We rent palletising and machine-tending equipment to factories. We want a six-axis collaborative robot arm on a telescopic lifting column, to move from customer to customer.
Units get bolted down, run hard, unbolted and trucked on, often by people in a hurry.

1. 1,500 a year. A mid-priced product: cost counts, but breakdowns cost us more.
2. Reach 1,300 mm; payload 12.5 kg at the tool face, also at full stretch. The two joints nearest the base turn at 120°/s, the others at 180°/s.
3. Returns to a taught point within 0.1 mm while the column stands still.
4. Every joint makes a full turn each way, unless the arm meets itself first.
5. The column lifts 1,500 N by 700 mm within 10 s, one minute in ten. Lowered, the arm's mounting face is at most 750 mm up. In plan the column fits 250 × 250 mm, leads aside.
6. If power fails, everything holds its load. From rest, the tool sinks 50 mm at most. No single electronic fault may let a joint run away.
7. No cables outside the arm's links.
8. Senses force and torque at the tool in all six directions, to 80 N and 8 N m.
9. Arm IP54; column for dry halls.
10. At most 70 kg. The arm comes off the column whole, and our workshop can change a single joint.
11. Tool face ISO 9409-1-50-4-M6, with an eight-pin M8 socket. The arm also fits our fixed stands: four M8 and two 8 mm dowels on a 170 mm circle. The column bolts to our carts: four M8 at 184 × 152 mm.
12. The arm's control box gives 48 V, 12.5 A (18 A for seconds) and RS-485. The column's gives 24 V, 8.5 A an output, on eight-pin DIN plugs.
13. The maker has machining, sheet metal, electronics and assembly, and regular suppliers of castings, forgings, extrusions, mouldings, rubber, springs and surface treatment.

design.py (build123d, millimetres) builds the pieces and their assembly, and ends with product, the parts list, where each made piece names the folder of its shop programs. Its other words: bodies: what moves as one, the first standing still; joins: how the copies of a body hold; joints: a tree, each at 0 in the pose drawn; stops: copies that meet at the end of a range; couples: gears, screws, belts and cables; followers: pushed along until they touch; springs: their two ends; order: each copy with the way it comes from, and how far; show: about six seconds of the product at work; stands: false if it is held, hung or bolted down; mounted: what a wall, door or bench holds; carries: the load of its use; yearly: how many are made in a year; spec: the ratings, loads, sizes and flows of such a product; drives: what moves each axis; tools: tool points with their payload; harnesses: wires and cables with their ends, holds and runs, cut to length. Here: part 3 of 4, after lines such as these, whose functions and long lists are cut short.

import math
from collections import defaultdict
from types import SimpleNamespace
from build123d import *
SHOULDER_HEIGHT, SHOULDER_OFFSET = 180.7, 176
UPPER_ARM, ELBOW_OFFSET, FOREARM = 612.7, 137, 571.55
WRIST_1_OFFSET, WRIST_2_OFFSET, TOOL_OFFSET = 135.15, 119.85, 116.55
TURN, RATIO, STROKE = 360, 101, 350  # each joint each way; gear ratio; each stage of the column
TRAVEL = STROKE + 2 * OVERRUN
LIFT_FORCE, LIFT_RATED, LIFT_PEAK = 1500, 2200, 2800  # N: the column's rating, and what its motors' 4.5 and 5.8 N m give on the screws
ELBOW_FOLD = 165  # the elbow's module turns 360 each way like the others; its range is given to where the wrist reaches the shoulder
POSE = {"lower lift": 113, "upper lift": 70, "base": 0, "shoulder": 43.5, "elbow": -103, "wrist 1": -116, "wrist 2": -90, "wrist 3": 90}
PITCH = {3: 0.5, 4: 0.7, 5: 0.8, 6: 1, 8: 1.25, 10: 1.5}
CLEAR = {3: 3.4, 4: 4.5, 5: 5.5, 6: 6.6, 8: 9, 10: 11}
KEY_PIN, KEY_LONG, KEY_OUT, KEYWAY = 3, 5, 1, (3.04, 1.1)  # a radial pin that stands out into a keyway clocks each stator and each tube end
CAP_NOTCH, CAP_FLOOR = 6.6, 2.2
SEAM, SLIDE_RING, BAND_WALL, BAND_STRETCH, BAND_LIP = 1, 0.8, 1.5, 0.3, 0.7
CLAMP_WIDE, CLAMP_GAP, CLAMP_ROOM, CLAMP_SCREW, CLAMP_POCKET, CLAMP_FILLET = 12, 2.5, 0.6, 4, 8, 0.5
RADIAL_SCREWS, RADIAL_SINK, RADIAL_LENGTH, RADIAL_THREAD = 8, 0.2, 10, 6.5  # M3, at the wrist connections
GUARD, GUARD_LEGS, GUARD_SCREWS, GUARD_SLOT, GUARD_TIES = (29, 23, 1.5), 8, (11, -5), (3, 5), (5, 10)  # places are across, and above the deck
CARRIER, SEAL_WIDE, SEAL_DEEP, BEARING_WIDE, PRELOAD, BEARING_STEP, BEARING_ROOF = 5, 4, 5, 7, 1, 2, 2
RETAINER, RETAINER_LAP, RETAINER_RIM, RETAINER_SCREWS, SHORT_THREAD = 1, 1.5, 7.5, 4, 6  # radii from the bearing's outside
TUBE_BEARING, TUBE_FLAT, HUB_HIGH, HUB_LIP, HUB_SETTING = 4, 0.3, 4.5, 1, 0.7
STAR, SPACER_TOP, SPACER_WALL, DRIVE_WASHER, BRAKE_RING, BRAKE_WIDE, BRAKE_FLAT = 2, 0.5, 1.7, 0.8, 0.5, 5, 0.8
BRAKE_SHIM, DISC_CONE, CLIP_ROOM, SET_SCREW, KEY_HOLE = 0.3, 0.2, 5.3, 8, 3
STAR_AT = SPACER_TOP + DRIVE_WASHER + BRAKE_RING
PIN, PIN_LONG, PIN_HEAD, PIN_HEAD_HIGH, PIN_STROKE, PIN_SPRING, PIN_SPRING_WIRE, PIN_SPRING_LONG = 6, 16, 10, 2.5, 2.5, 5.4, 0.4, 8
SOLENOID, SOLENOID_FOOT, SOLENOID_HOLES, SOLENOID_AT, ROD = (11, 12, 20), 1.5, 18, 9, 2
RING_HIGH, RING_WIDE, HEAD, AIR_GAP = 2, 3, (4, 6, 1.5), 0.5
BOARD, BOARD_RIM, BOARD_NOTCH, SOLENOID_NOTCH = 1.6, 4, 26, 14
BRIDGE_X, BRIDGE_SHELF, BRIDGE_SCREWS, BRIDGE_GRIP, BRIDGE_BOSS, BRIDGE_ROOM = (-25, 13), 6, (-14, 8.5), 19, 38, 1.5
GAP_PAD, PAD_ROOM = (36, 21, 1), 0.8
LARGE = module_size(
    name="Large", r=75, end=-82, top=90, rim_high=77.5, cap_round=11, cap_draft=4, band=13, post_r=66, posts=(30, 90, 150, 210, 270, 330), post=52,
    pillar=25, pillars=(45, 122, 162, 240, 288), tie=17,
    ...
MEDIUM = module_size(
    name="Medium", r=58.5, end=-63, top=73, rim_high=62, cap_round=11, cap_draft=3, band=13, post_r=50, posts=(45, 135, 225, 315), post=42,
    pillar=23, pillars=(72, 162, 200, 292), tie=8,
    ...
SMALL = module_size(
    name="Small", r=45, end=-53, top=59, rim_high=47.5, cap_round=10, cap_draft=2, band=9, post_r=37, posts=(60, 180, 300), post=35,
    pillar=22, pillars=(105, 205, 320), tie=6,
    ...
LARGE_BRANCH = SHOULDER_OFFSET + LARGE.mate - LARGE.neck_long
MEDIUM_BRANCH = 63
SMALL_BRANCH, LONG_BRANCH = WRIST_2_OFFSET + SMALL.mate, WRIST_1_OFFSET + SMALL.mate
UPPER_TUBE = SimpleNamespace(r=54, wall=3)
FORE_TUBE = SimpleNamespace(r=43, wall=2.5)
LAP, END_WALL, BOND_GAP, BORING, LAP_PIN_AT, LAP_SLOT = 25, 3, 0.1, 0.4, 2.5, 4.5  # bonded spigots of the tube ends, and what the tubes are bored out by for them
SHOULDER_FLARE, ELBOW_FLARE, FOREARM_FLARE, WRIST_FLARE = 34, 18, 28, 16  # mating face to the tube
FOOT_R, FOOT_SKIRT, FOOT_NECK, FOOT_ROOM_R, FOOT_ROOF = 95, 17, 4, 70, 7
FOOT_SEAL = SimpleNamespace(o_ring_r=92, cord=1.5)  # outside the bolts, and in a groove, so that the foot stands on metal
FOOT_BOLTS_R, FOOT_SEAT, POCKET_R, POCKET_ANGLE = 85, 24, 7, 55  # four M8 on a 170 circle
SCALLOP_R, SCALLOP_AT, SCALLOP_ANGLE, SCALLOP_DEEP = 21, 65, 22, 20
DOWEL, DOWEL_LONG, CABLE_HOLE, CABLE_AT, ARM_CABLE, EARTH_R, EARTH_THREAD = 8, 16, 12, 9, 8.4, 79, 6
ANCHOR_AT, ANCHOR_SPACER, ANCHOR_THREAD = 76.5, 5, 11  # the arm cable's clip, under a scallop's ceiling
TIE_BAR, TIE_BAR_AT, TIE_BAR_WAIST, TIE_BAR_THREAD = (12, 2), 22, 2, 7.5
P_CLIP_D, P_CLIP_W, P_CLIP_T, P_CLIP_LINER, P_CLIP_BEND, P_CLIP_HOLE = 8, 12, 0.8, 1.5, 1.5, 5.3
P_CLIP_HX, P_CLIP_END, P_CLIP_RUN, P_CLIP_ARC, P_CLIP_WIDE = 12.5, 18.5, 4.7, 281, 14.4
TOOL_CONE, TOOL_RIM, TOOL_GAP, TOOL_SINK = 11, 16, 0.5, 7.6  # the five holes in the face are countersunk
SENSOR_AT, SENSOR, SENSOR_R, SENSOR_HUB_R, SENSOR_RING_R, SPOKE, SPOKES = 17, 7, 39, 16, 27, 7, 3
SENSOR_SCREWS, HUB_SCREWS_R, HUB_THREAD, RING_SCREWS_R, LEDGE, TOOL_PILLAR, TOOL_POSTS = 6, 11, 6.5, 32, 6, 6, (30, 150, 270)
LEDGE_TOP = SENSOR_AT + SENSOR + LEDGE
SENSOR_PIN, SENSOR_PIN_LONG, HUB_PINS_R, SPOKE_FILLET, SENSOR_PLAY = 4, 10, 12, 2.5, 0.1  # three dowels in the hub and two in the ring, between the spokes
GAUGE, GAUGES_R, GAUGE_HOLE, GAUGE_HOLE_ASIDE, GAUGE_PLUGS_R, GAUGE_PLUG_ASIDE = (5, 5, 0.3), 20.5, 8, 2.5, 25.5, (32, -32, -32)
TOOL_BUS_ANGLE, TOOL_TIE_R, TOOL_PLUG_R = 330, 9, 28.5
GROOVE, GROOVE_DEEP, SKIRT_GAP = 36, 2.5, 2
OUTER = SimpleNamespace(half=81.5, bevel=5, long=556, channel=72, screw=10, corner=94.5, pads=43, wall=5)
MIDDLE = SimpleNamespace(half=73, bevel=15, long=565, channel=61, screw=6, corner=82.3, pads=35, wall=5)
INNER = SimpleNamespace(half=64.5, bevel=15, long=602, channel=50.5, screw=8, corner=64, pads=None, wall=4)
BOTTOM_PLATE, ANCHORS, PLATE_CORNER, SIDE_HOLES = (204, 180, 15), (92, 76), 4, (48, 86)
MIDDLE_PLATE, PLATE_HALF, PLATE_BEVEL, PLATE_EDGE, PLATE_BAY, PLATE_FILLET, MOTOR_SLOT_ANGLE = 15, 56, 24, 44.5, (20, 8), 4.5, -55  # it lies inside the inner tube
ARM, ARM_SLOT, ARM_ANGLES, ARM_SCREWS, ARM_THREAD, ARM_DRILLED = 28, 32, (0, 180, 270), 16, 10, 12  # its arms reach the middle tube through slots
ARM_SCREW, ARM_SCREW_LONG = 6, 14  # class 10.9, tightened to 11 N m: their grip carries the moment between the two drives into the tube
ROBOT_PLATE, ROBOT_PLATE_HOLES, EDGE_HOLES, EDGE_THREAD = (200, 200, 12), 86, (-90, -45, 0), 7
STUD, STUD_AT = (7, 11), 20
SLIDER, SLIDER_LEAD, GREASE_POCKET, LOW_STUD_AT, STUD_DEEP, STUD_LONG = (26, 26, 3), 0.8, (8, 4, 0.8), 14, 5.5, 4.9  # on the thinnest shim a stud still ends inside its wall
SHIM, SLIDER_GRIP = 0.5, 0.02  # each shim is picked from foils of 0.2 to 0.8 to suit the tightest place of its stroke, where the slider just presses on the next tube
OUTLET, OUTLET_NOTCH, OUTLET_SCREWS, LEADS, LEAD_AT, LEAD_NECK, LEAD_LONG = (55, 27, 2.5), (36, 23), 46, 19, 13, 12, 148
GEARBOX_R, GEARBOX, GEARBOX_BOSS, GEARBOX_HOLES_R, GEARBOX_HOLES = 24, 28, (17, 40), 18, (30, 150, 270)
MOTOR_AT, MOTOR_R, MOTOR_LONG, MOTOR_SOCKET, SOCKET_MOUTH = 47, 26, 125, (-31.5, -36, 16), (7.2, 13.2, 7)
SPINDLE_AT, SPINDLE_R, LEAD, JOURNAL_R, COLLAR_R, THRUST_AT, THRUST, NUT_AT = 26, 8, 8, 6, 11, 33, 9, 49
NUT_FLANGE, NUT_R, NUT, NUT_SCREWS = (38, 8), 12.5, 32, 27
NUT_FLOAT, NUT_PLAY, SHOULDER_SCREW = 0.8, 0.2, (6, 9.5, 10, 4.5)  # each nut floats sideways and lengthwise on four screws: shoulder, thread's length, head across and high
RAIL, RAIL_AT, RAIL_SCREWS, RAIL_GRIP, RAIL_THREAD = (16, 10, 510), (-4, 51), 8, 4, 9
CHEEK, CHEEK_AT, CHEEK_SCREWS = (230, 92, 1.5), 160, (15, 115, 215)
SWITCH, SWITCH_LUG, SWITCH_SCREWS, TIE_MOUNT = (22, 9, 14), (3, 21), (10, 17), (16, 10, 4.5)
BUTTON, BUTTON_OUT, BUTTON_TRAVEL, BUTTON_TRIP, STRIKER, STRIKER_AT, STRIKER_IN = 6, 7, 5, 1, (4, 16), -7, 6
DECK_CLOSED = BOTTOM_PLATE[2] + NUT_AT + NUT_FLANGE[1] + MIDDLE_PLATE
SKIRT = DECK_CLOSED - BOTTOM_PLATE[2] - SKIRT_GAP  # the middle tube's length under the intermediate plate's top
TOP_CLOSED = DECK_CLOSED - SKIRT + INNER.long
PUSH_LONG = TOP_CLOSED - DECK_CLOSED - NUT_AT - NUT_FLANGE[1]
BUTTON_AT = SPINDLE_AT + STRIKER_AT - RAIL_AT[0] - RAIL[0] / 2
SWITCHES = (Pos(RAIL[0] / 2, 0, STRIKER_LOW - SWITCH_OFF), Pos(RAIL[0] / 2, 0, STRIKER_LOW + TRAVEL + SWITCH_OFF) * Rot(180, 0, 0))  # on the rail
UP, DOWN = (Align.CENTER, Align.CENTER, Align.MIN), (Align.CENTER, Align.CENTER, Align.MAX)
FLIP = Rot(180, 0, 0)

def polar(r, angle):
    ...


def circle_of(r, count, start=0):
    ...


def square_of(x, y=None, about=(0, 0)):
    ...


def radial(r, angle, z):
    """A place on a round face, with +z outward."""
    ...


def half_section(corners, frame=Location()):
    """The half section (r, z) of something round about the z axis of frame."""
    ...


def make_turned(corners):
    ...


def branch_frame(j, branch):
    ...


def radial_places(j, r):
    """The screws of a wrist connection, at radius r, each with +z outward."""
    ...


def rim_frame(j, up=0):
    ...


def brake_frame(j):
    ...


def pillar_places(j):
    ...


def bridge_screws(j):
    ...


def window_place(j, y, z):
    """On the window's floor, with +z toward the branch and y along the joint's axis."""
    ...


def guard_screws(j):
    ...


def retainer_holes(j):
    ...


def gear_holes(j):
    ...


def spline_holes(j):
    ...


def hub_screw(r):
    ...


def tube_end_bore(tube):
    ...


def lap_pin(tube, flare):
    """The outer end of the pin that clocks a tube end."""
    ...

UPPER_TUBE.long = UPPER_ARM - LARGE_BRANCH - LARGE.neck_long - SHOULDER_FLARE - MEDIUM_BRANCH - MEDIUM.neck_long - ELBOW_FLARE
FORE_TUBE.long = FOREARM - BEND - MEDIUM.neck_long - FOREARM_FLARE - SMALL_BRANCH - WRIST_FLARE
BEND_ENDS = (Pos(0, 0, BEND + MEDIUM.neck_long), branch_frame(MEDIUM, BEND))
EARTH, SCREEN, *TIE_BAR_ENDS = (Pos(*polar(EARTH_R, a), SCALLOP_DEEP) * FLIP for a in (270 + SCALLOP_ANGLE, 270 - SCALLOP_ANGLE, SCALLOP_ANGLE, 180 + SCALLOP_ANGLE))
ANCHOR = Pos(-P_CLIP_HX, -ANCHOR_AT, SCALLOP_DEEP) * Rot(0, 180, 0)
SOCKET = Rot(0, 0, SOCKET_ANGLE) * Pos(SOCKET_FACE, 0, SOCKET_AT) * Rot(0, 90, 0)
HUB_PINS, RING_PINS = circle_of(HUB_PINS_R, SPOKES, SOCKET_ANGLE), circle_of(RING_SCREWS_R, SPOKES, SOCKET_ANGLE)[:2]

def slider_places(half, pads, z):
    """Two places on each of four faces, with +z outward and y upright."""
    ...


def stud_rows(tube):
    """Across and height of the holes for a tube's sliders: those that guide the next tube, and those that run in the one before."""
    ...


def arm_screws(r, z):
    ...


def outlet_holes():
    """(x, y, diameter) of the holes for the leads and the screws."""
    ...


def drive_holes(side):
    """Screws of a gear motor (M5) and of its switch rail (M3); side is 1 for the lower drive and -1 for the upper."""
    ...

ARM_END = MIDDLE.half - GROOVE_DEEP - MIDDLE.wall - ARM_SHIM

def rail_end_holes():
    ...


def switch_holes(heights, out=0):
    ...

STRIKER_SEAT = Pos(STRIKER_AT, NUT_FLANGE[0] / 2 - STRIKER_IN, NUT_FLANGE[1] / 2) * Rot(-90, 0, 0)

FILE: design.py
def make_nut():
    with BuildPart() as nut:
        with BuildSketch(Plane.XY.offset(NUT_PLAY)):
            RectangleRounded(NUT_FLANGE[0], NUT_FLANGE[0], 4)
            with Locations(square_of(NUT_SCREWS / 2)):
                Circle(SHOULDER_SCREW[0] / 2 + NUT_FLOAT, mode=Mode.SUBTRACT)
        extrude(amount=NUT_FLANGE[1] - NUT_PLAY)
        Cylinder(NUT_R, NUT, align=UP)
        Hole(SPINDLE_R + 0.05)
        with Locations(STRIKER_SEAT):
            Cylinder(STRIKER[0] / 2, STRIKER[1], align=UP, mode=Mode.SUBTRACT)
    return nut.part


def make_end_switch():
    """Case with a lug for two screws; its leads leave opposite the button."""
    with BuildPart() as case:
        Box(*SWITCH, align=(Align.MIN, Align.CENTER, Align.MAX))
        Box(SWITCH_LUG[0], SWITCH[1], SWITCH_LUG[1], align=(Align.MIN, Align.CENTER, Align.MIN))
        with Locations([radial(0, 0, z) for z in SWITCH_SCREWS]):
            Hole(CLEAR[3] / 2)
        with Locations((BUTTON_AT, 0, -1)):
            Cylinder(BUTTON / 2 + 0.05, 1, align=UP, mode=Mode.SUBTRACT)
            Cylinder(BUTTON / 2 + 0.55, 2 * BUTTON_TRAVEL, align=DOWN, mode=Mode.SUBTRACT)
    return case.part


def make_switch_button():
    r, low = BUTTON / 2, -1 - BUTTON_TRAVEL
    return make_turned([(0, low), (r + 0.5, low), (r + 0.5, -1), (r, -1), (r, BUTTON_OUT, 0.3), (0, BUTTON_OUT)])


def make_rod(r, long):
    with BuildPart() as rod:
        Cylinder(r, long, align=UP)
    return rod.part


def make_tie_mount():
    long, wide, high = TIE_MOUNT
    with BuildPart() as mount:
        Box(long, wide, 1.5, align=UP)
        Box(long / 2, wide / 2, high, align=UP)
        with Locations((0, 0, 1.5)):
            Box(4, wide, 1.5, align=UP, mode=Mode.SUBTRACT)
    return mount.part


def make_lead():
    """Cable with its moulded, ribbed strain relief and the grip of its plug."""
    grip, thick = LEAD_LONG - 48, OUTLET[2]
    ribs = [corner for k in range(4) for corner in ((7 - 0.5 * k, 9 + 5 * k), (5, 9 + 5 * k), (5, 10.5 + 5 * k), (6.6 - 0.5 * k, 10.5 + 5 * k))]
    return make_turned([(0, -thick - 8), (LEAD_NECK / 2 - 1, -thick - 8), (LEAD_NECK / 2 + 0.6, -thick), (LEAD_NECK / 2, -thick), (LEAD_NECK / 2, 0), (8.5, 0), (8.5, 3), (7, 4), *ribs,
                        (5, 30), (3.7, 30), (3.7, grip - 8), (5, grip - 8), (5.5, grip), (8, grip + 2), (8, grip + 22), (9, grip + 23), (9, grip + 28), (0, grip + 28)])


def make_plug_shell():
    """Eight-pin DIN 45326 plug."""
    with BuildPart() as shell:
        revolve(half_section([(0, 0), (6.8, 0), (6.8, 20), (6.2, 20), (6.2, 10), (0, 10)]), Axis.Z)
        with Locations([(*polar(3.5, 45 * k), 10) for k in range(7)] + [(0, 0, 10)]):
            Cylinder(0.7, 8, align=UP)
    return shell.part


# ================================================================ where everything stands
PIECES, PLACES, BODIES = {}, defaultdict(list), defaultdict(list, column=[])
JOINS, JOINTS, COUPLES, FOLLOWERS, STOPS, SPRINGS, DRIVES = [], [], [], [], [], [], []


def at(frame, *point):
    return [round(v, 3) for v in (frame * Pos(*point or (0, 0, 0))).position]


def way(frame, *direction):
    return [round(v, 6) for v in (frame * Pos(*direction or (0, 0, 1))).position - frame.position]


def made(name, material, finish, **more):
    """Lists a made piece; its folder follows its name."""
    PIECES.setdefault(name, {"folder": name.lower().replace(" ", "_"), "material": material, "finish": finish, **more})
    return name


def bought(name, what, **more):
    PIECES.setdefault(name, {"bought": what, **more})
    return name


def place(name, where, body):
    """Sets one copy of a piece on a body, and gives the copy's name."""
    PLACES[name].append(where)
    BODIES[body].append(f"{name}-{len(PLACES[name])}")
    return BODIES[body][-1]


def screws(kind, d, long, wheres, body):
    standard = {"Cap": "ISO4762", "Sunk": "ISO10642", "Button": "ISO7380", "Set": "ISO4026"}[kind]
    return [place(bought(f"{kind} screw M{d}x{long}", f"{standard} M{d}x{long}"), where, body) for where in wheres]


def listed_thread(d, start, end, male=False, pitch=None):
    return {"male": male, "d": d, "pitch": pitch or PITCH[d], "from": list(start), "to": list(end)}


def standoffs(long, wheres, body):
    name = bought(f"Standoff {long}", f"male-female hexagon standoff M3 x {long} + 6, 5.5 across flats, brass", material="brass", finish="nickel", grams=round(0.2 * long, 1),
                  threads=[listed_thread(3, (0, 0, 0), (0, 0, -6), True), listed_thread(3, (0, 0, long), (0, 0, long - min(7, long - 1.5)))])
    return [place(name, where, body) for where in wheres]


def dowel(d, long, where, into, body):
    copy = place(bought(f"Dowel {d}x{long}", f"ISO2338 {d}x{long}"), where, body)
    JOINS.append([copy, into, "press"])
    return copy


def key_pin(end, into, body):
    return dowel(KEY_PIN, KEY_LONG, end * Pos(0, 0, -KEY_LONG), into, body)


def put(copies, direction=None, travel=60):
    step = {"put": [copies] if isinstance(copies, str) else list(copies)}
    return {**step, "from": list(direction), "travel": travel} if direction else step


def aside(name, steps, direction, travel):
    """Builds a group aside, then puts it in."""
    return [{"group": name, "steps": steps}, put("@" + name, direction, travel)]


ALUMINIUM, STRONG, EXTRUDED, CAST, SHEET, FOAM = "aluminium 6061-T6", "aluminium 7075-T6", "aluminium 6063-T6", "aluminium A356", "aluminium 5052-H32", "foam"
BRIGHT, MATT, GREY, BLUE = "aluminium", "#b4b6b9 anodised aluminium", "#7c7e82 paint", "#74aedc plastic"


def module(axis, j, housing_name, frame, out_frame, on, moves, housing_moves=False, swing=(-TURN, TURN)):
    """One joint: housing, gear, motor, brake, encoders and board, with its steps of assembly."""
    fixed, output = (moves, on) if housing_moves else (on, moves)
    rotor, brake, release, star, size = f"{axis} rotor", f"{axis} brake", f"{axis} solenoid", f"{axis} brake star", j.name
    up, down = way(frame), way(frame, 0, 0, -1)
    level = lambda z: frame * Pos(0, 0, z)
    housing = place(made(housing_name, CAST, GREY, inside=BRIGHT), frame, fixed)

    # gear unit
    reducer = f"strain wave reducer, hat unit {j.gear} with crossed roller bearing, {RATIO} to 1, {j.bears[0]} N m repeated peak, {j.bears[1]} momentary"
    gear = lambda name, part, **more: bought(f"{size} {name}", reducer, material="alloy steel", finish="steel", grams=j.grams[part], **more)
    flexspline = place(gear("flexspline", "flexspline"), frame, fixed)
    outer = place(gear("main bearing outer", "outer"), frame, fixed)
    inner = place(gear("main bearing inner", "inner", threads=[listed_thread(j.screw, (x, y, j.race - 1), (x, y, j.race - 1 + 3 * j.screw)) for x, y in spline_holes(j)]), out_frame, output)
    spline = place(gear("circular spline", "spline"), out_frame, output)
    cam = place(gear("wave generator", "cam"), frame, rotor)
    o_ring = place(bought(f"{size} O ring", f"ORING {2 * j.o_ring_r - j.cord:g}x{j.cord:g}", material="rubber NBR"), level(j.seat - 0.4 * j.cord), fixed)
    gear_screws = screws("Cap", j.screw, j.screw_long, [frame * Pos(x, y, j.race) * FLIP for x, y in gear_holes(j)], fixed)

    # output
    flange = place(made(f"{size} output flange", STRONG, BRIGHT), out_frame, output)
    tube = place(made(f"{size} cable tube", "stainless steel 304", "steel"), out_frame, output)
    bush = place(made(f"{size} cable bush", "acetal (POM)", "white plastic"), out_frame * Pos(0, 0, j.mate), output)
    output_screws = screws("Cap", j.screw, j.screw_long, [out_frame * Pos(x, y, j.screw_floor) * FLIP for x, y in spline_holes(j)], output)
    slide_ring = place(made(f"{size} slide ring", "PET", "#c8cacc plastic"), out_frame * Pos(0, 0, j.end - SLIDE_RING), output)

    # motor on its hollow shaft
    motor = f"frameless torque motor {2 * j.stator_r:g} x {j.stack}, bore {2 * j.rotor_r:g}, {j.torque} N m, {j.amps} A rms, wound for {j.speed * RATIO // 6} rpm at 48 V"
    stator = place(bought(f"{size} stator", motor, material="electrical steel", finish="dark grey steel", grams=j.grams["stack"]), level(j.stack_at), fixed)
    windings = place(bought(f"{size} windings", motor, material="copper", finish="copper", grams=j.grams["windings"]), level(j.stack_at), fixed)
    magnets = place(bought(f"{size} rotor", motor, material="steel", finish="nickel", grams=j.grams["rotor"]), level(j.stack_at), rotor)
    key = key_pin(frame * window_place(j, 0, j.key_at), housing, fixed)
    shaft = place(made(f"{size} motor shaft", "steel C45", "steel"), frame, rotor)
    ball = {"bought": f"deep groove ball bearing {j.bearing} C3, {2 * j.journal_r:g} x {2 * j.bearing_r:g} x {BEARING_WIDE}", "material": "bearing steel", "finish": "steel", "grams": j.grams["bearing"] / 2}
    PIECES.update({f"{size} bearing inner": ball, f"{size} bearing outer": ball})
    front = [place(f"{size} bearing {ring}", level(j.face - BEARING_WIDE), body) for ring, body in (("inner", rotor), ("outer", output))]
    rear = [place(f"{size} bearing {ring}", level(j.roof), body) for ring, body in (("inner", rotor), ("outer", fixed))]
    retainer = place(made(f"{size} bearing retainer", "galvanised steel DX51D", "zinc steel"), level(j.roof - RETAINER), fixed)
    retainer_screws = screws("Button", 3, 6, [frame * Pos(x, y, j.roof - RETAINER) * FLIP for x, y in retainer_holes(j)], fixed)
    thin = f"deep groove ball bearing {j.tube_bearing}, {2 * j.tube_seat_r:g} x {2 * j.tube_bearing_r:g} x {TUBE_BEARING}"
    top = [place(bought(f"{size} tube bearing {ring}", thin, material="bearing steel", finish="steel", grams=round(share * j.tube_bearing_r, 1)), level(j.shaft_end - TUBE_BEARING), body)
           for ring, share, body in (("inner", 0.11, output), ("outer", 0.24, rotor))]
    preload = place(bought(f"{size} preload spring", f"wave washer for a bearing of {2 * j.bearing_r:g}, 30 N", material="spring steel", finish="blackened steel", grams=round(j.bearing_r / 25, 1), flexible=True), level(j.face - BEARING_WIDE - PRELOAD), output)
    carrier = place(made(f"{size} seal carrier", ALUMINIUM, BRIGHT), level(j.seat), fixed)
    seal = place(bought(f"{size} lip seal", f"radial shaft seal {2 * j.land_r:g} x {2 * (j.land_r + SEAL_DEEP):g} x {SEAL_WIDE}", material="rubber NBR", finish="black rubber", grams=4), level(j.seat), fixed)

    # brake, drawn released: without power the pin rises and catches the star, which then slips between two friction rings
    star_at = j.deck + STAR_AT
    washer = made(f"{size} drive washer", "steel C45", "blackened steel")
    friction = bought(f"{size} friction ring", f"dry sintered bronze friction washer {2 * j.journal_r:g} x {2 * (j.journal_r + BRAKE_WIDE):g} x {BRAKE_RING}", material="bronze", finish="bronze", grams=2)
    disc = bought(f"{size} brake spring", f"disc spring, ball bearing series, {2 * j.disc_r:g} x {2 * j.journal_r + 0.5:g} x {j.disc}, {j.disc_force} N",
                  material="spring steel", finish="blackened steel", grams=round(0.3 * j.disc * j.disc_r, 1), flexible=True)
    clip = place(bought(f"{size} circlip", f"shaft circlip DIN 471 {2 * j.journal_r:g} x {j.clip}", material="spring steel", finish="blackened steel", grams=2, flexible=True),
                 level(j.clip_at), rotor)
    shim = bought(f"{size} brake shim", f"shim ring {2 * j.journal_r:g} x {2 * j.shim_r:g} x {BRAKE_SHIM}, steel, DIN 988", material="steel", finish="steel", grams=round(j.shim_r ** 2 / 275, 1))
    stack = [place(made(f"{size} brake spacer", "steel C45", "steel"), level(j.roof + BEARING_WIDE), rotor),
             place(washer, level(j.deck + SPACER_TOP), rotor), place(friction, level(star_at - BRAKE_RING), rotor),
             place(made(f"{size} brake star", "spring steel", "blackened steel"), level(star_at) * Rot(0, 0, j.brake_angle + 180 / j.arms), star),
             place(friction, level(star_at + STAR), rotor), place(washer, level(star_at + STAR + BRAKE_RING), rotor), place(shim, level(j.discs_at - BRAKE_SHIM), rotor),
             *[place(disc, level(j.discs_at + k * j.disc), rotor) for k in range(j.discs)]]
    collar = place(made(f"{size} brake collar", STRONG, BRIGHT), level(j.collar), rotor)
    set_screw = screws("Set", 3, SET_SCREW, [level(j.collar) * radial(j.journal_r - BRAKE_FLAT + SET_SCREW, 90, j.set_screw_at)], rotor)
    post = frame * brake_frame(j)
    pin = place(made("Brake pin", "steel C45", "steel"), post * Pos(0, 0, j.pin_at), brake)
    spring = place(made("Pin spring", "spring steel", "steel"), post * Pos(0, 0, j.pin_at - PIN_LONG - PIN_SPRING_LONG), fixed)
    coil = "push solenoid 12 V, 3 W, frame 20 x 12 x 11 with an end foot, stroke 2.5"  # 1 N at the start and 4 N home, against the spring's 0.5 and 1.2 N; held at half current
    solenoid = place(bought("Brake solenoid", coil, material="steel", finish="zinc steel", grams=11), post * Pos(0, 0, j.deck + SOLENOID_AT), fixed)
    plunger = place(bought("Solenoid plunger", coil, material="steel", finish="steel", grams=1.3), post * Pos(0, 0, j.deck + SOLENOID_AT), release)
    feet = [post * Pos(0, y, j.deck) for y in (-SOLENOID_HOLES / 2, SOLENOID_HOLES / 2)]
    sleeves = [place(bought("Spacer sleeve", f"spacer sleeve 3.2 x 5 x {SOLENOID_AT}", material="brass", finish="nickel", grams=1), foot, fixed) for foot in feet]
    solenoid_screws = screws("Cap", 3, 16, [foot * Pos(0, 0, SOLENOID_AT + SOLENOID_FOOT) for foot in feet], fixed)

    # encoders and board
    ring = lambda name, what, r: bought(f"{size} {name}", f"{what} magnetic encoder ring {2 * r:g} x {2 * (r + RING_WIDE):g} x {RING_HIGH}", material="ferrite", finish="#3a3230 plastic", grams=3)
    motor_ring = place(ring("motor encoder ring", "incremental", j.motor_ring_r), level(j.rings), rotor)
    hub = place(made(f"{size} encoder hub", ALUMINIUM, BRIGHT), out_frame * Pos(0, 0, j.rings), output)
    hub_set_screw = screws("Set", 3, SET_SCREW, [out_frame * Pos(0, 0, j.rings) * hub_screw(j.tube_seat_r - TUBE_FLAT + SET_SCREW)], output)
    out_ring = place(ring("output encoder ring", "absolute", j.out_ring_r), out_frame * Pos(0, 0, j.rings), output)
    head = bought("Encoder head", "magnetic encoder read head, 3.3 V, serial output", material="plastic", finish="black plastic", grams=0.2)
    heads = [place(head, frame * Pos(x, 0, j.board - HEAD[2]), fixed) for x in j.heads]
    board = place(made(f"{size} drive board", "FR4", "green"), level(j.board), fixed)
    guide = place(made(f"{size} cable guide", "TPE", "black plastic"), level(j.board + BOARD), fixed)
    guard = place(made("Wire guard", "PET", "white plastic"), frame * window_place(j, 0, j.deck), fixed)
    its_screws = screws("Button", 3, 6, [frame * one * Pos(0, 0, GUARD[2]) for one in guard_screws(j)], fixed)
    pillars = [place(made(f"{size} board pillar", "stainless steel 303", "steel"), frame * Pos(x, y, j.deck), fixed) for x, y in pillar_places(j)]
    board_screws = screws("Button", 3, 6, [frame * Pos(x, y, j.board + BOARD) for x, y in pillar_places(j)], fixed)
    cooling = []
    if j.clamped:  # a wrist's inverter loses half a watt, and needs none
        bridge = place(made(f"{size} heat bridge", ALUMINIUM, BRIGHT), level(j.deck), fixed)
        pad = place(bought("Gap pad", "insulating, putty-soft thermal gap pad {} x {} x {}, 3 W/mK".format(*GAP_PAD), material="silicone", finish="grey rubber", grams=2.2),
                    frame * Pos(sum(BRIDGE_X) / 2, -j.collar_r - BRIDGE_ROOM - GAP_PAD[1] / 2, j.board - PAD_ROOM), fixed)
        cooling = [bridge, screws("Cap", 3, 25, [frame * Pos(x, y, j.deck + BRIDGE_GRIP) for x, y in bridge_screws(j)], fixed), pad]
        JOINS.append([pad, bridge, "glue"])

    # cap, on posts of its own
    posts = [frame * Rot(0, 0, a) * Pos(j.post_r, 0, 0) for a in j.posts]
    cap_posts = standoffs(j.post, [p * Pos(0, 0, j.deck) for p in posts], fixed)
    gasket = place(made(f"{size} gasket", FOAM, "black rubber"), frame * rim_frame(j), fixed)
    cap = place(made(f"{size} cap", "PC-ABS", BLUE), frame, fixed)
    cap_screws = screws("Button", 3, 8, [p * Pos(0, 0, j.boss + CAP_FLOOR) for p in posts], fixed)

    JOINS.extend([[stator, housing, "glue"], [magnets, shaft, "glue"], [tube, flange, "press"], [out_ring, hub, "glue"], [motor_ring, collar, "glue"],
                  [carrier, housing, "press"], [seal, carrier, "press"], [front[0], shaft, "press"], [rear[0], shaft, "press"], [rear[1], housing, "press"], [guide, board, "snap"],
                  [top[1], shaft, "press"], [clip, shaft, "snap"], [bush, tube, "press"], *[[one, board, "solder"] for one in heads], *[[one, housing, "press"] for one in pillars]])
    JOINTS.extend([{"name": axis, "type": "hinge", "on": on, "moves": moves, "at": at(frame, 0, 0, j.race + j.race_high / 2), "axis": up, "range": list(swing)},
                   {"name": rotor, "type": "hinge", "on": fixed, "moves": rotor, "at": at(frame, 0, 0, j.roof + BEARING_WIDE / 2), "axis": up},
                   {"name": star, "type": "hinge", "on": rotor, "moves": star, "at": at(frame, 0, 0, star_at + STAR / 2), "axis": up, "holds_by": stack[2:4]},
                   {"name": release, "type": "slide", "on": fixed, "moves": release, "at": at(post, 0, 0, j.deck + SOLENOID_AT), "axis": up, "range": [0, PIN_STROKE], "holds_by": [solenoid, plunger]},
                   {"name": brake, "type": "slide", "on": fixed, "moves": brake, "at": at(post, 0, 0, j.pin_at - PIN_LONG / 2), "axis": up, "range": [0, PIN_STROKE]}])
    FOLLOWERS.append({"joint": brake, "between": [pin, plunger], "toward": 1})
    COUPLES.append({"follows": rotor, "drive": axis, "ratio": -RATIO if housing_moves else RATIO, "between": [cam, spline], "unit": True})
    STOPS.extend({"joint": release, "at": end, "between": [plunger, solenoid]} for end in (0, PIN_STROKE))
    SPRINGS.append({"copy": spring, "from": [fixed, at(post, 0, 0, j.pin_at - PIN_LONG - PIN_SPRING_LONG)], "to": [brake, at(post, 0, 0, j.pin_at - PIN_LONG)]})
    DRIVES.append({"joint": axis, "by": [stator, magnets], "rated": j.rated, "peak": j.peak, "speed": j.speed, "brake": True})

    far, branch = 2.4 * j.top, way(frame, 1, 0, 0)
    steps = [put(housing), put(key, branch, far), put(pillars, up, far),
             *[put(one, down, far) for one in (rear, retainer, retainer_screws, [stator, windings])], put(guard, up, far), put(its_screws, branch, far),
             *aside(f"{axis} shaft", [put(shaft), put(magnets, up, far), put(top, up)], down, far),
             *aside(f"{axis} seal", [put(carrier), put(seal, down)], down, far),
             put(o_ring, down, far), put([flexspline, outer, inner, spline, cam], down, far), put(gear_screws, down, far), put(front, down, far), put(slide_ring, down, far),
             *aside(f"{axis} output", [put(flange), put(tube, up), put(bush, down), put(preload, up, far)], down, far), put(output_screws, down, far),
             put(spring, up, far), put(pin, up, far), *[put(one, up, far) for one in stack],
             *aside(f"{axis} collar", [put(collar), put(motor_ring, up), put(set_screw, way(frame, 0, 1, 0), 15)], up, far), put(clip, up, far),
             *aside(f"{axis} hub", [put(hub), put(out_ring, up), put(hub_set_screw, way(out_frame, 0, 1, 0), 15)], up, far),
             put(sleeves, up, far), put([solenoid, plunger], up, far), put(solenoid_screws, up, far), *[put(one, up, far) for one in cooling],
             *aside(f"{axis} board", [put(board), put(heads, down), put(guide, up)], up, far), put(board_screws, up, far), put(cap_posts, up, far)]
    return SimpleNamespace(axis=axis, j=j, frame=frame, out_frame=out_frame, steps=steps, closing=[put(one, up, far / 2) for one in (gasket, cap, cap_screws)],
                           board=board, guide=guide, guard=guard, windings=windings, solenoid=solenoid, posts=cap_posts, housing=housing)


def connection(j, frame, body, band_name=None):
    """A V-clamp or a ring of radial screws, and the band over it; gives the steps that fasten it, and the band's step."""
    if j.clamped:
        middle = frame * Pos(0, 0, j.band / 2 - j.neck_long)
        plain = place(made(f"{j.name} plain clamp", STRONG, BRIGHT), middle, body)
        threaded = place(made(f"{j.name} threaded clamp", STRONG, BRIGHT), middle * Rot(0, 0, 180), body)
        pair = screws("Cap", CLAMP_SCREW, j.clamp_screw, [middle * Pos(x, j.clamp_seat, 0) * Rot(-90, 0, 0) for x in (-j.clamp_r, j.clamp_r)], body)
        steps = [put(threaded, way(frame, 0, -1, 0), j.r + 20), put(plain, way(frame, 0, 1, 0), j.r + 20), put(pair, way(frame, 0, 1, 0), j.r + 20)]
    else:
        wheres = [frame * one for one in radial_places(j, j.r - BAND_WALL - RADIAL_SINK)]
        steps = [put(one, way(where), 15) for one, where in zip(screws("Sunk", 3, RADIAL_LENGTH, wheres, body), wheres)]
    made(f"{j.name} band", "rubber NBR", "#26272a rubber")
    band = place(band_name or f"{j.name} band", frame * Pos(0, 0, -j.neck_long), body)
    return steps + [{"put": [band], "in_place": "opened"}]


def tie_mount(where, on, body):
    copy = place(bought("Tie mount", "self-adhesive mount for a cable tie", material="PA6", finish="white plastic", grams=0.4), where, body)
    JOINS.append([copy, on, "glue"])
    return SimpleNamespace(copy=copy, frame=where)


def link(name, tube, body, *flares):
    """A link tube and its two flared ends, each with its pin and a mount for the wires."""
    copy = place(made(name, EXTRUDED, BRIGHT), flares[0][1] * Pos(0, 0, flares[0][2]), body)
    one = SimpleNamespace(steps=[put(copy)], mounts=[])
    for end_name, frame, flare in flares:
        end = place(made(end_name, ALUMINIUM, BRIGHT), frame, body)
        pin = key_pin(frame * lap_pin(tube, flare), end, body)
        mount = tie_mount(frame * Pos(0, math.sqrt(tube_end_bore(tube) ** 2 - (TIE_MOUNT[1] / 2) ** 2), flare + LAP / 2) * Rot(90, 0, 90), end, body)
        JOINS.append([end, copy, "glue"])
        one.mounts.append(mount)
        one.steps += aside(end_name.lower(), [put(end), put(pin, way(frame, 1, 0, 0), 10), {"put": [mount.copy], "path": [way(mount.frame, 0, 0, 10), way(frame, 0, 0, 40)]}], way(frame, 0, 0, -1), 60)
    return one


def lift_drive(axis, side, floor, on, moves):
    """Gear motor, thrust bearing, lead screw, nut and end switches of one stage, standing at the height floor."""
    frame, screw_body = Pos(0, 0, floor) * Rot(0, 0, 90 - 90 * side), f"{axis} screw"
    hub, rail_at = frame * Pos(SPINDLE_AT, SPINDLE_AT), frame * Pos(*RAIL_AT)
    nut_at = hub * Pos(0, 0, NUT_AT + POSE[axis])
    unit, screw = f"spur gear motor {2 * MOTOR_R} x {MOTOR_LONG}, 24 V 8.5 A, 300 rpm, 4.5 N m at 10% duty, 5.8 N m peak, with a brake spring and two Hall sensors", f"lead screw Tr16 x {LEAD} with flanged nut"
    d = SimpleNamespace(frame=frame, hub=hub, rail_at=rail_at)
    d.motor = place(bought("Gear motor", unit, material="steel", finish="dark grey steel", grams=1620,
                           threads=[listed_thread(5, (*polar(GEARBOX_HOLES_R, a), 0), (*polar(GEARBOX_HOLES_R, a), 12)) for a in GEARBOX_HOLES]), hub, on)
    d.wheel = place(bought("Output wheel", unit, material="steel", finish="steel", grams=65), hub, screw_body)
    d.thrust = [place(bought(f"Thrust bearing {part}", "thrust ball bearing 51101, 12 x 26 x 9", material="bearing steel 100Cr6", finish="ground steel", grams=grams), hub * Pos(0, 0, THRUST_AT), body)
                for part, grams, body in (("seat", 8.1, on), ("balls", 5.5, on), ("washer", 8.4, screw_body))]
    d.spindle = place(bought("Lead screw", screw, material="steel", finish="steel", grams=640, threads=[listed_thread(5, (0, 0, 12), (0, 0, 26))]), hub, screw_body)
    d.nut = place(bought("Lead screw nut", screw, material="bronze", finish="bronze", grams=135), nut_at, moves)
    d.hub_screw = screws("Cap", 5, 16, [hub * Pos(0, 0, 8) * FLIP], screw_body)
    shouldered = bought("Shoulder screw", f"shoulder screw {SHOULDER_SCREW[0]} x {NUT_FLANGE[1]}, M5, ISO 7379", material="alloy steel", finish="blackened steel", grams=5.5,
                        threads=[listed_thread(5, (0, 0, -NUT_FLANGE[1]), (0, 0, -NUT_FLANGE[1] - SHOULDER_SCREW[1]), True)])
    d.nut_screws = [place(shouldered, nut_at * Pos(x, y) * FLIP, moves) for x, y in square_of(NUT_SCREWS / 2)]
    d.striker = dowel(*STRIKER, nut_at * STRIKER_SEAT, d.nut, moves)
    d.rail = place(made("Switch rail", EXTRUDED, BRIGHT), rail_at, on)
    steady = place(made("Lower rail steady" if side > 0 else "Upper rail steady", "acetal (POM)", "white plastic"), rail_at * Pos(0, 0, RAIL[2]), on)
    steady_screws = screws("Cap", 3, 12, [rail_at * hole * Pos(0, 0, RAIL_GRIP) for hole in rail_end_holes()[2:]], on)
    limit = f"snap-action plunger limit switch, normally closed, 30 V DC 16 A, opens after {BUTTON_TRIP} of {BUTTON_TRAVEL} mm, with bypass diode and leads"
    d.switches, buttons = [], []
    for end, where in zip(("low", "high"), SWITCHES):
        name, button_at = f"{axis} {end} switch", rail_at * where * Pos(BUTTON_AT, 0)
        d.switches.append(place(bought("End switch", limit, material="PBT", finish="black plastic", grams=7), rail_at * where, on))
        buttons.append(place(bought("End switch button", limit, material="acetal (POM)", finish="red plastic", grams=0.6), button_at, name))
        JOINTS.append({"name": name, "type": "slide", "on": on, "moves": name, "at": at(button_at), "axis": way(button_at), "range": [-BUTTON_TRAVEL, 0]})
        FOLLOWERS.append({"joint": name, "between": [buttons[-1], d.striker], "toward": 1})
    switch_screws = screws("Button", 3, 8, [rail_at * hole for hole in switch_holes(SWITCH_SCREWS, SWITCH_LUG[0])], on)
    thick = BOTTOM_PLATE[2] if side > 0 else MIDDLE_PLATE
    motor_holes, rail_holes = drive_holes(side)
    d.motor_screws = screws("Sunk", 5, thick + 10, [Pos(x, y, floor - thick) * FLIP for x, y in motor_holes], on)
    d.rail_screws = screws("Cap", 3, 12, [Pos(x, y, floor - RAIL_GRIP) * FLIP for x, y in rail_holes], on)
    ends = [-POSE[axis], TRAVEL - POSE[axis]]
    JOINS.extend([[d.thrust[0], d.motor, "rests"], [d.thrust[2], d.spindle, "press"]])  # the journal is j6
    JOINTS.extend([{"name": axis, "type": "slide", "on": on, "moves": moves, "at": [0, 0, floor + OUTER.long - STUD_AT], "axis": [0, 0, 1], "range": ends},
                   {"name": screw_body, "type": "hinge", "on": on, "moves": screw_body, "at": at(hub, 0, 0, GEARBOX_BOSS[1] / 2), "axis": [0, 0, 1]}])
    COUPLES.append({"follows": screw_body, "drive": axis, "ratio": -360 / LEAD, "between": [d.spindle, d.nut], "unit": True})
    STOPS.extend({"joint": axis, "at": end, "between": [d.nut, d.spindle]} for end in ends)
    DRIVES.append({"joint": axis, "by": [d.motor, d.wheel], "rated": LIFT_RATED, "peak": LIFT_PEAK, "speed": 40, "brake": True})
    d.screw_steps = [*aside(f"{axis} nut", [put([d.spindle, d.nut]), put(d.striker, way(frame, 0, 1, 0), 10)], BELOW, 500), put(d.nut_screws, BELOW, 200)]
    d.motor_steps = [put(d.thrust, BELOW), put([d.motor, d.wheel], BELOW, 140), put(d.hub_screw, BELOW)]
    d.rail_steps = [put(d.rail), *[put(one, way(frame, 1, 0, 0), 35) for one in (*zip(d.switches, buttons), switch_screws)]]
    d.steady_steps = [put(d.rail_screws, BELOW), put(steady, ABOVE, 200), put(steady_screws, ABOVE)]
    return d


def sliders(tube, tube_copy, floor, body):
    """Presses a tube's sliders into their holes, each over its shim: the upper ones from inside, the lower ones from outside."""
    steps = [put(tube_copy)]
    for pads, z in stud_rows(tube):
        for where in slider_places(tube.half, pads, floor + z):
            where = where * (FLIP if z == LOW_STUD_AT else Pos(0, 0, -tube.wall)) * Pos(0, 0, -SHIM)
            pair = [place(made("Slider shim", "PET", "white plastic"), where, body), place(made("Slider", "acetal (POM)", "white plastic"), where, body)]
            JOINS.append([pair[1], tube_copy, "press"])
            steps += [put(one, way(where, 0, 0, -1), 8) if z == LOW_STUD_AT else {"put": [one], "path": [way(where, 0, 0, -8), [0, 0, 60]]} for one in pair]
    return steps


ABOVE, BELOW = (0, 0, 1), (0, 0, -1)

# column
FLOOR = BOTTOM_PLATE[2]
DECK = DECK_CLOSED + POSE["lower lift"]
TOP = TOP_CLOSED + POSE["lower lift"] + POSE["upper lift"]
MOUNT = Pos(0, 0, TOP + ROBOT_PLATE[2])
OUTLET_AT = Plane((-OUTER.half, 0, FLOOR), x_dir=(0, -1, 0), z_dir=(-1, 0, 0)).location
bottom_plate = place(made("Bottom plate", ALUMINIUM, BRIGHT), Location(), "column")
outer_tube = place(made("Outer tube", EXTRUDED, MATT), Pos(0, 0, FLOOR), "column")
outer_rim = place(made("Outer rim", "TPE", "black plastic"), Pos(0, 0, FLOOR + OUTER.long), "column")
outer_screws = screws("Sunk", OUTER.screw, 40, [Pos(x, y) * FLIP for x, y in square_of(OUTER.channel)], "column")
outlet_plate = place(made("Outlet plate", "ABS", "black plastic"), OUTLET_AT, "column")
outlet_screws = screws("Button", 3, 6, [OUTLET_AT * Pos(x, y, OUTLET[2]) for x, y, _ in outlet_holes()[2:]], "column")
LEAD_PLACES = [OUTLET_AT * Pos(x, y, OUTLET[2]) for x, y, _ in outlet_holes()[:2]]
DIN_LEAD = "motor lead with moulded strain relief and eight-pin DIN plug"
leads = [[place(bought("Column lead", DIN_LEAD, material="TPE", finish="#9a9c9f plastic", grams=25), where, "column"),
          place(bought("Plug shell", DIN_LEAD, material="brass", finish="nickel", grams=8), where * Pos(0, 0, LEAD_LONG - 20), "column")] for where in LEAD_PLACES]
middle_plate = place(made("Intermediate plate", ALUMINIUM, BRIGHT), Pos(0, 0, DECK - MIDDLE_PLATE), "middle stage")
middle_tube = place(made("Middle tube", EXTRUDED, MATT), Pos(0, 0, DECK - SKIRT), "middle stage")
middle_rim = place(made("Middle rim", "TPE", "black plastic"), Pos(0, 0, DECK - SKIRT + MIDDLE.long), "middle stage")
SHIM_PLACES = [radial(ARM_END, a, DECK - MIDDLE_PLATE / 2) for a in ARM_ANGLES]
arm_shims = [place(made("Arm shim", "stainless steel 304", "steel"), where, "middle stage") for where in SHIM_PLACES]

ARM_SCREW_PLACES = arm_screws(MIDDLE.half - GROOVE_DEEP, DECK - MIDDLE_PLATE / 2)
middle_screws = screws("Sunk", ARM_SCREW, ARM_SCREW_LONG, ARM_SCREW_PLACES, "middle stage")
inner_tube = place(made("Inner tube", EXTRUDED, MATT), Pos(0, 0, TOP - INNER.long), "top stage")
push_tube = place(made("Push tube", EXTRUDED, BRIGHT), Pos(-SPINDLE_AT, -SPINDLE_AT, TOP - PUSH_LONG), "top stage")
robot_plate = place(made("Robot plate", ALUMINIUM, BRIGHT), Pos(0, 0, TOP), "top stage")
plate_screws = (screws("Sunk", INNER.screw, 30, [MOUNT * Pos(x, y) for x, y in square_of(INNER.channel)], "top stage")
                + screws("Sunk", 5, 25, [MOUNT * Pos(x, y) for x, y in square_of(NUT_SCREWS / 2, about=(-SPINDLE_AT, -SPINDLE_AT))], "top stage"))
dowels = [dowel(DOWEL, DOWEL_LONG, MOUNT * Pos(x, y, -DOWEL_LONG / 2), robot_plate, "top stage") for x, y in circle_of(FOOT_BOLTS_R, 2)]
floor_mount = tie_mount(Pos(-10, 16, FLOOR) * Rot(0, 0, 75), bottom_plate, "column")
lower_drive = lift_drive("lower lift", 1, FLOOR, "column", "middle stage")
upper_drive = lift_drive("upper lift", -1, DECK, "middle stage", "top stage")
motor_mount = tie_mount(upper_drive.hub * Pos(0, -MOTOR_AT) * radial(MOTOR_R, 160, 70), upper_drive.motor, "middle stage")
upper_drive.motor_steps.append(put(motor_mount.copy, way(motor_mount.frame), 20))
cheeks = [place(made("Duct cheek", SHEET, BRIGHT), upper_drive.rail_at * Plane((x, 0, CHEEK_AT), x_dir=(0, 0, 1), z_dir=(1, 0, 0)).location, "middle stage") for x in (RAIL[0] / 2, -RAIL[0] / 2 - CHEEK[2])]
cheek_screws = [screws("Button", 3, 6, [upper_drive.rail_at * radial(RAIL[0] / 2 + CHEEK[2], a, CHEEK_AT + z) for z in CHEEK_SCREWS], "middle stage") for a in (0, 180)]
cheek_mounts = [tie_mount(upper_drive.rail_at * radial(RAIL[0] / 2 + CHEEK[2], 180, CHEEK_AT + z) * Pos(0, 2), cheeks[1], "middle stage") for z in (65, 195)]
upper_drive.rail_steps += [put(one, way(upper_drive.frame, side, 0, 0), 20) for side, *both in zip((1, -1), cheeks, cheek_screws) for one in both]
upper_drive.rail_steps += [put([one.copy for one in cheek_mounts], way(cheek_mounts[0].frame), 20)]
# the rims' pegs are barbed as well as pressed
JOINS += [[outer_rim, outer_tube, "press"], [middle_rim, middle_tube, "press"], *[[lead[0], outlet_plate, "snap"] for lead in leads]]

# the arm's chain of frames
BASE_OUT = MOUNT * Pos(0, 0, SHOULDER_HEIGHT)
BASE = BASE_OUT * Rot(0, 0, 90 + POSE["base"])
SHOULDER_OUT = BASE * branch_frame(LARGE, LARGE_BRANCH) * Pos(0, 0, -LARGE.mate)
SHOULDER = SHOULDER_OUT * Rot(0, 0, POSE["shoulder"])
ELBOW = SHOULDER * Pos(UPPER_ARM, 0, 0) * Rot(0, 0, 180)
ELBOW_OUT = ELBOW * Rot(0, 0, 180 + POSE["elbow"])
BEND_AT = ELBOW_OUT * Pos(0, 0, -ELBOW_OFFSET)
WRIST_1 = BEND_AT * Pos(FOREARM, 0, 0) * Rot(0, 180, 0)
WRIST_1_OUT = WRIST_1 * Rot(0, 0, 180 + POSE["wrist 1"])
WRIST_2 = WRIST_1_OUT * Pos(0, 0, SMALL.mate) * branch_frame(SMALL, LONG_BRANCH).inverse()
WRIST_2_OUT = WRIST_2 * Rot(0, 0, POSE["wrist 2"])
WRIST_3 = WRIST_2_OUT * Pos(0, 0, SMALL.mate) * branch_frame(SMALL, SMALL_BRANCH).inverse()
WRIST_3_OUT = WRIST_3 * Rot(0, 0, POSE["wrist 3"])
TOOL = WRIST_3_OUT * Pos(0, 0, -TOOL_OFFSET)
UPPER_ROOT, UPPER_TIP = SHOULDER * branch_frame(LARGE, LARGE_BRANCH), ELBOW * branch_frame(MEDIUM, MEDIUM_BRANCH)
FORE_ROOT, FORE_TIP = BEND_AT * BEND_ENDS[1], WRIST_1 * branch_frame(SMALL, SMALL_BRANCH)

# foot and links
GROMMET_AT = MOUNT * Pos(0, -FOOT_R, CABLE_AT) * Rot(90, 0, 0)
foot = place(made("Foot", ALUMINIUM, BRIGHT), MOUNT, "top stage")
foot_ring = place(bought("Foot O ring", f"ORING {2 * FOOT_SEAL.o_ring_r - FOOT_SEAL.cord:g}x{FOOT_SEAL.cord:g}", material="rubber NBR"), MOUNT * Pos(0, 0, 0.4 * FOOT_SEAL.cord), "top stage")
JOINS.append([foot_ring, foot, "glue"])  # a few spots keep it in its groove when the arm is lifted off
foot_screws = screws("Cap", 8, 35, [MOUNT * Pos(x, y, FOOT_SEAT) for x, y in circle_of(FOOT_BOLTS_R, 4, 45)], "top stage")
grommet = place(bought("Cable grommet", f"strain relief grommet for a hole of {CABLE_HOLE} and a cable of {ARM_CABLE}", material="rubber NBR", finish="black rubber", grams=2), GROMMET_AT, "top stage")
earth_screws = screws("Cap", 4, 5, [MOUNT * one * Pos(0, 0, 0.8) for one in (EARTH, SCREEN)], "top stage")
CLIP_AT = MOUNT * ANCHOR * Pos(-P_CLIP_HX, 0, ANCHOR_SPACER)
P_CLIP = f"P-clip {P_CLIP_D} mm, band {P_CLIP_W} wide, rubber-lined steel, M5"
anchor_spacer = place(bought("Clip spacer", f"spacer sleeve 5.3 x 8 x {ANCHOR_SPACER}", material="brass", finish="nickel", grams=1.2), MOUNT * ANCHOR, "top stage")
p_clip = [place(bought("P-clip band", P_CLIP, material="zinc steel", finish="zinc steel", grams=4.9), CLIP_AT, "top stage"),
          place(bought("P-clip liner", P_CLIP, material="rubber", finish="black rubber", grams=0.9, flexible=True), CLIP_AT, "top stage")]
anchor_screw = screws("Cap", 5, 16, [CLIP_AT * Pos(P_CLIP_HX, 0, 2 * P_CLIP_T + 0.2)], "top stage")
BAR_AT = MOUNT * Rot(0, 0, SCALLOP_ANGLE) * Pos(0, 0, SCALLOP_DEEP - TIE_BAR[1])
tie_bar = place(made("Tie bar", SHEET, BRIGHT), BAR_AT, "top stage")
bar_screws = screws("Cap", 4, 8, [MOUNT * one * Pos(0, 0, TIE_BAR[1]) for one in TIE_BAR_ENDS], "top stage")
base = module("base", LARGE, "Large housing", BASE, BASE_OUT, "top stage", "shoulder link", True)
shoulder = module("shoulder", LARGE, "Large housing", SHOULDER, SHOULDER_OUT, "shoulder link", "upper arm", True)
elbow = module("elbow", MEDIUM, "Medium housing", ELBOW, ELBOW_OUT, "upper arm", "forearm", swing=(-ELBOW_FOLD - POSE["elbow"], ELBOW_FOLD - POSE["elbow"]))
wrist_1 = module("wrist 1", SMALL, "Small housing", WRIST_1, WRIST_1_OUT, "forearm", "wrist 1 link")
wrist_2 = module("wrist 2", SMALL, "Small long housing", WRIST_2, WRIST_2_OUT, "wrist 1 link", "wrist 2 link")
wrist_3 = module("wrist 3", SMALL, "Small housing", WRIST_3, WRIST_3_OUT, "wrist 2 link", "tool link")
MODULES = (base, shoulder, elbow, wrist_1, wrist_2, wrist_3)
upper_link = link("Upper tube", UPPER_TUBE, "upper arm", ("Shoulder flare", UPPER_ROOT, SHOULDER_FLARE), ("Elbow flare", UPPER_TIP, ELBOW_FLARE))
elbow_bend = place(made("Elbow bend", CAST, GREY, inside=BRIGHT), BEND_AT, "forearm")
fore_link = link("Forearm tube", FORE_TUBE, "forearm", ("Forearm flare", FORE_ROOT, FOREARM_FLARE), ("Wrist flare", FORE_TIP * Rot(0, 0, 180), WRIST_FLARE))

# tool end
tool_housing = place(made("Tool housing", ALUMINIUM, BRIGHT), TOOL, "tool link")
tool_flange = place(made("Tool flange", ALUMINIUM, BRIGHT), TOOL, "tool link")
sensor = place(made("Force sensor", STRONG, BRIGHT), TOOL * Pos(0, 0, SENSOR_AT), "tool link")
tool_seal = place(made("Tool seal", FOAM, "black rubber"), TOOL * Pos(0, 0, TOOL_RIM), "tool link")  # squeezed by a third
SPOKE_PLACES = [TOOL * Rot(0, 0, a) * Pos(GAUGES_R, 0, SENSOR_AT + SENSOR) for a in TOOL_POSTS]
FLANK = Pos(0, SPOKE / 2, -SENSOR / 2) * Rot(-90, 0, 0)
gauges = [[place(bought("Strain gauge", "foil strain gauge, full shear bridge 1000 ohm", material="polyimide", finish="copper", grams=0.02), where * face, "tool link") for face in (Location(), FLANK)]
          for where in SPOKE_PLACES]
hub_pins = [dowel(SENSOR_PIN, SENSOR_PIN_LONG, TOOL * Pos(x, y, SENSOR_AT - SENSOR_PIN_LONG / 2), sensor, "tool link") for x, y in HUB_PINS]
ring_pins = [dowel(SENSOR_PIN, SENSOR_PIN_LONG, TOOL * Pos(x, y, SENSOR_AT + SENSOR - SENSOR_PIN_LONG / 2), sensor, "tool link") for x, y in RING_PINS]
hub_screws = screws("Cap", 4, 12, [TOOL * Pos(x, y, SENSOR_AT + SENSOR) for x, y in circle_of(HUB_SCREWS_R, SENSOR_SCREWS)], "tool link")
ring_screws = screws("Cap", 4, 12, [TOOL * Pos(x, y, LEDGE_TOP) for x, y in circle_of(RING_SCREWS_R, SENSOR_SCREWS)], "tool link")
tool_pillars = standoffs(TOOL_PILLAR, [TOOL * Rot(0, 0, a) * Pos(RING_SCREWS_R, 0, LEDGE_TOP) for a in TOOL_POSTS], "tool link")
tool_board = place(made("Tool board", "FR4", "green"), TOOL * Pos(0, 0, LEDGE_TOP + TOOL_PILLAR), "tool link")
tool_mount = tie_mount(TOOL * Rot(0, 0, TOOL_BUS_ANGLE) * Pos(TOOL_TIE_R, 0, LEDGE_TOP + TOOL_PILLAR + BOARD), tool_board, "tool link")
tool_board_screws = screws("Button", 3, 5, [TOOL * Pos(*polar(RING_SCREWS_R, a), LEDGE_TOP + TOOL_PILLAR + BOARD) for a in TOOL_POSTS], "tool link")
tool_socket = place(bought("Tool socket", "M8 panel connector, 8 pins, 30 V 1.5 A, with leads", material="brass", finish="nickel", grams=6,
                           threads=[listed_thread(8, (0, 0, 0), (0, 0, -8), True, 1)]), TOOL * SOCKET, "tool link")
made("Tool band", "rubber NBR", "#c4c6c9 rubber", folder="small_band")
JOINS += [[one, sensor, "glue"] for pair in gauges for one in pair]


def output_of(one):
    return one.out_frame * Pos(0, 0, one.j.mate)


ORDER = [
    # the column is built round its intermediate plate
    put(middle_plate),
    *aside("upper drive", [put(push_tube), *upper_drive.screw_steps, *upper_drive.motor_steps], ABOVE, 60), put(upper_drive.motor_screws, BELOW),
    *aside("upper rail", upper_drive.rail_steps, way(upper_drive.frame, 0, 1, 0), 120), *upper_drive.steady_steps,
    *lower_drive.screw_steps, *lower_drive.motor_steps,
    *aside("bottom", [put(bottom_plate), put(floor_mount.copy, ABOVE)], BELOW, 60), put(lower_drive.motor_screws, BELOW),
    *aside("lower rail", lower_drive.rail_steps, way(lower_drive.frame, 0, 1, 0), 120), *lower_drive.steady_steps,
    *aside("outlet", [put(outlet_plate), *[put(lead, way(OUTLET_AT), 30) for lead in leads]], way(OUTLET_AT), 60),
    *aside("inner tube", sliders(INNER, inner_tube, TOP - INNER.long, "top stage"), ABOVE, 600),
    *aside("middle tube", sliders(MIDDLE, middle_tube, DECK - SKIRT, "middle stage"), ABOVE, 750),
    *[{"put": [one], "path": [[0, 0, -SKIRT - MIDDLE_PLATE], way(where, 0, 0, 60)]} for one, where in zip(arm_shims, SHIM_PLACES)], *[put(one, way(where), 20) for one, where in zip(middle_screws, ARM_SCREW_PLACES)],
    *aside("outer tube", sliders(OUTER, outer_tube, FLOOR, "column"), ABOVE, 850), put(outer_screws, BELOW), put(outlet_screws, way(OUTLET_AT), 160),
    put(outer_rim, ABOVE, 300), put(middle_rim, ABOVE, 200), put(robot_plate, ABOVE), put(plate_screws, ABOVE), put(dowels, ABOVE),
    # the arm grows from its foot
    *aside("foot", [put(foot), put(grommet, way(GROMMET_AT), 30), *[put(one, BELOW) for one in (anchor_spacer, p_clip, anchor_screw, tie_bar, bar_screws, earth_screws, foot_ring)]], ABOVE, 60), put(foot_screws, ABOVE, 120),
    *aside("base joint", base.steps, ABOVE, 60), *connection(LARGE, output_of(base), "top stage"),
    *aside("shoulder joint", shoulder.steps, way(SHOULDER), 60), *connection(LARGE, output_of(shoulder), "shoulder link"),
    *aside("upper link", upper_link.steps, way(UPPER_ROOT), 60), *connection(LARGE, UPPER_ROOT, "upper arm"),
    *aside("elbow joint", elbow.steps, way(UPPER_ROOT), 60), *connection(MEDIUM, UPPER_TIP, "upper arm"),
    put(elbow_bend, way(ELBOW, 0, 0, -1)), *connection(MEDIUM, output_of(elbow), "forearm"),
    *aside("fore link", fore_link.steps, way(FORE_ROOT), 60), *connection(MEDIUM, FORE_ROOT, "forearm"),
    *aside("wrist 1 joint", wrist_1.steps, way(FORE_ROOT), 60), *connection(SMALL, FORE_TIP, "forearm"),
    *aside("wrist 2 joint", wrist_2.steps, way(WRIST_1, 0, 0, -1), 60), *connection(SMALL, output_of(wrist_1), "wrist 1 link"),
    *aside("wrist 3 joint", wrist_3.steps, way(WRIST_2, 0, 0, -1), 60), *connection(SMALL, output_of(wrist_2), "wrist 2 link"),
    *aside("tool end", [put(tool_flange), put(tool_seal, way(TOOL), 70),
                        *aside("sensor", [put(sensor), put(hub_pins, way(TOOL, 0, 0, -1)), put(ring_pins, way(TOOL)), put([top for top, _ in gauges], way(TOOL)),
                                          *[{"put": [flank], "path": [way(where, 0, 4, 0), way(where, 0, 0, 20)]} for (_, flank), where in zip(gauges, SPOKE_PLACES)]], way(TOOL), 70),
                        *[put(one, way(TOOL), 70) for one in (hub_screws, tool_housing, ring_screws, tool_pillars, tool_board, tool_board_screws, tool_mount.copy)],
                        put(tool_socket, way(TOOL * SOCKET), 20)], way(TOOL, 0, 0, -1), 60), *connection(SMALL, output_of(wrist_3), "tool link", "Tool band"),
    *[step for one in MODULES for step in one.closing],
]


# ================================================================ wiring
# Supply rails
#   48 V, 12.5 A (18 A for seconds): from the arm's control box, whose stop button and safety board cut it and whose current limit guards the wires. It enters at the foot, and passes
#     from board to board with the RS-485 pair, on three wires and contacts a pole (15.8 A at the least). At rated torque and full speed a large joint takes 18 A, the elbow 12.5 and a wrist 3.3;
#     the controller plans its moves so that the sum stays within what the box gives. A fuse of 1.5 A on wrist 3's board guards the thin wires to the tool.
#   12 V, 0.35 A and 3.3 V, 0.15 A: from two step-down converters (1 and 2 A) on each drive board, for gate drivers and brake, and for controllers, encoders and line driver.
#   0, 12 or 24 V, 0.6 A, limited and switched, for the tool socket; 6 and 3.3 V, 0.07 A, from a converter of their own, for the force sensor: made on the tool board.
#   24 V, 8.5 A for each stage at 10% duty, and 5 V: from the column's control box, through the two leads at the column's foot, on two pins a pole.
# Loads
#   Each joint's motor: three half bridges on its drive board, plug J3; 18, 12.3 and 4.5 A rms at peak torque. Its brake solenoid: a low-side switch, plug J4. Its two encoders: read heads under the board.
#     One controller reads the motor's encoder and drives the bridges. A second reads the joint's, compares, and switches the 12 V of gate drivers and brake: either one stops the joint.
#   Six strain gauge bridges: the tool board's converter, which samples all at once 1,000 times a second, plugs J3 to J5. The tool socket: plug J2.
#   Each column motor with its two Hall sensors: one lead. The high end switch breaks M+ and the low one M-; the diode across each lets the motor back out, and the Hall lines count on.
# The RS-485 line is a twisted pair from end to end (in the arm without a jacket, 20 mm a turn), and the motors' phases are twisted too. Through each joint the pair and the six power wires lie loose, without a sleeve,
#   and twist along its axis: over 120 mm or more in a wrist, and 175 mm or more in base and shoulder. On every board it passes a TVS array at plug J1 before it reaches the line driver.
BUS_VOLTS, BUS_AMPS, PHASES, COIL = 48, 12.5, ("U", "V", "W"), ("+12V_SAFE", "BRAKE")
BUS, TOOL_BUS, FUSED = ("+48V", "+48V", "+48V", "A", "GND", "GND", "GND", "B"), ("+48V", "GND", "A", "B"), "TOOL"
TOOL_PINS = ("AI3", "AI2", "TO0", "TO1", "+24V", "TI0", "TI1", "GND")
LIFT_PINS, LIFT_AMPS = ("M+", "M+", "M-", "M-", "+5V", "0V", "HALL A", "HALL B"), 8.5
POWER = {"+48V": "red", "GND": "black", "M+": "red", "M-": "black", "+24V": "red", "U": "brown", "V": "black", "W": "grey"}
COLOURS = ("orange", "violet", "brown", "white", "grey", "yellow", "green", "blue")
HARNESSES, MOTOR_LEAD, PAIR = [], 30, ("A", "B")


def bridge_nets(k):
    """The bridges on a spoke's top and flank."""
    return tuple(net for n in (2 * k, 2 * k + 1) for net in ("+3V3", f"S{n}P", f"S{n}N", "GND"))


def phase_nets(j):
    return PHASES * j.strands


def wires(nets, start, end, sizes, amps):
    """Pin to like pin. Power takes the first size and current, shared among a net's wires; signals take the last."""
    return [[net, f"{start}.{k + 1}", f"{end}.{k + 1}", *((f"{sizes[0]} {POWER[own]}", round(amps[0] / nets.count(net), 2)) if own in POWER else (f"{sizes[-1]} {COLOURS[k]}", amps[-1]))]
            for k, net in enumerate(nets) for own in [net.split(">")[-1]]]


def harness(name, after, ends, holds, runs, its_wires, **more):
    HARNESSES.append({"name": name, "after": after, "ends": ends, "holds": holds, "runs": runs, "wires": its_wires, **more})


def flying(copy, frame, point, out, row, pitch):
    """The place where a bought unit's own wires leave it."""
    return {"on": copy, "by": "lead", "at": at(frame, *point), "out": way(frame, *out), "row": way(frame, *row), "pitch": pitch}


def tied(mount, r):
    return {"tie": mount.copy, "at": at(mount.frame, 0, 0, TIE_MOUNT[2] + r), "along": way(mount.frame, 1, 0, 0)}


def over_board(one, x, y, high):
    return at(one.frame, x, y, one.j.board + BOARD + high)


def guard_tie(one, side, r):
    return {"tie": one.guard, "at": at(one.frame * window_place(one.j, side * GUARD_TIES[0], one.j.deck + GUARD_TIES[1]), 0, 0, GUARD[2] + r), "along": way(one.frame)}


def tube_side(one):
    """The plug and the tie at the top of a joint's cable tube, the run between them, and the way down the tube."""
    return ({"board": one.board, "ref": "J1", "fitted_in_place": one.j is not LARGE, "keyed": "by its colour and key"},
            {"tie": one.guide, "at": over_board(one, 1.5, 0, one.j.tie), "along": way(one.frame)},
            ["from", one.j.free["tube"], over_board(one, 1.5, 6, one.j.tie + 7), "guide"], [at(one.frame, 0, 0, z) for z in (one.j.deck, one.j.mate)])


def branch_side(one):
    """The plug for the wires that come through a joint's branch, their tie on the guard, and their way to it."""
    return {"board": one.board, "ref": "J2", "keyed": "by its colour and key"}, guard_tie(one, 1, 2.4), [at(one.frame, one.j.window_x + 9, GUARD_TIES[0] + 3, 6), at(one.frame, one.j.r + 3, 3, 1)]
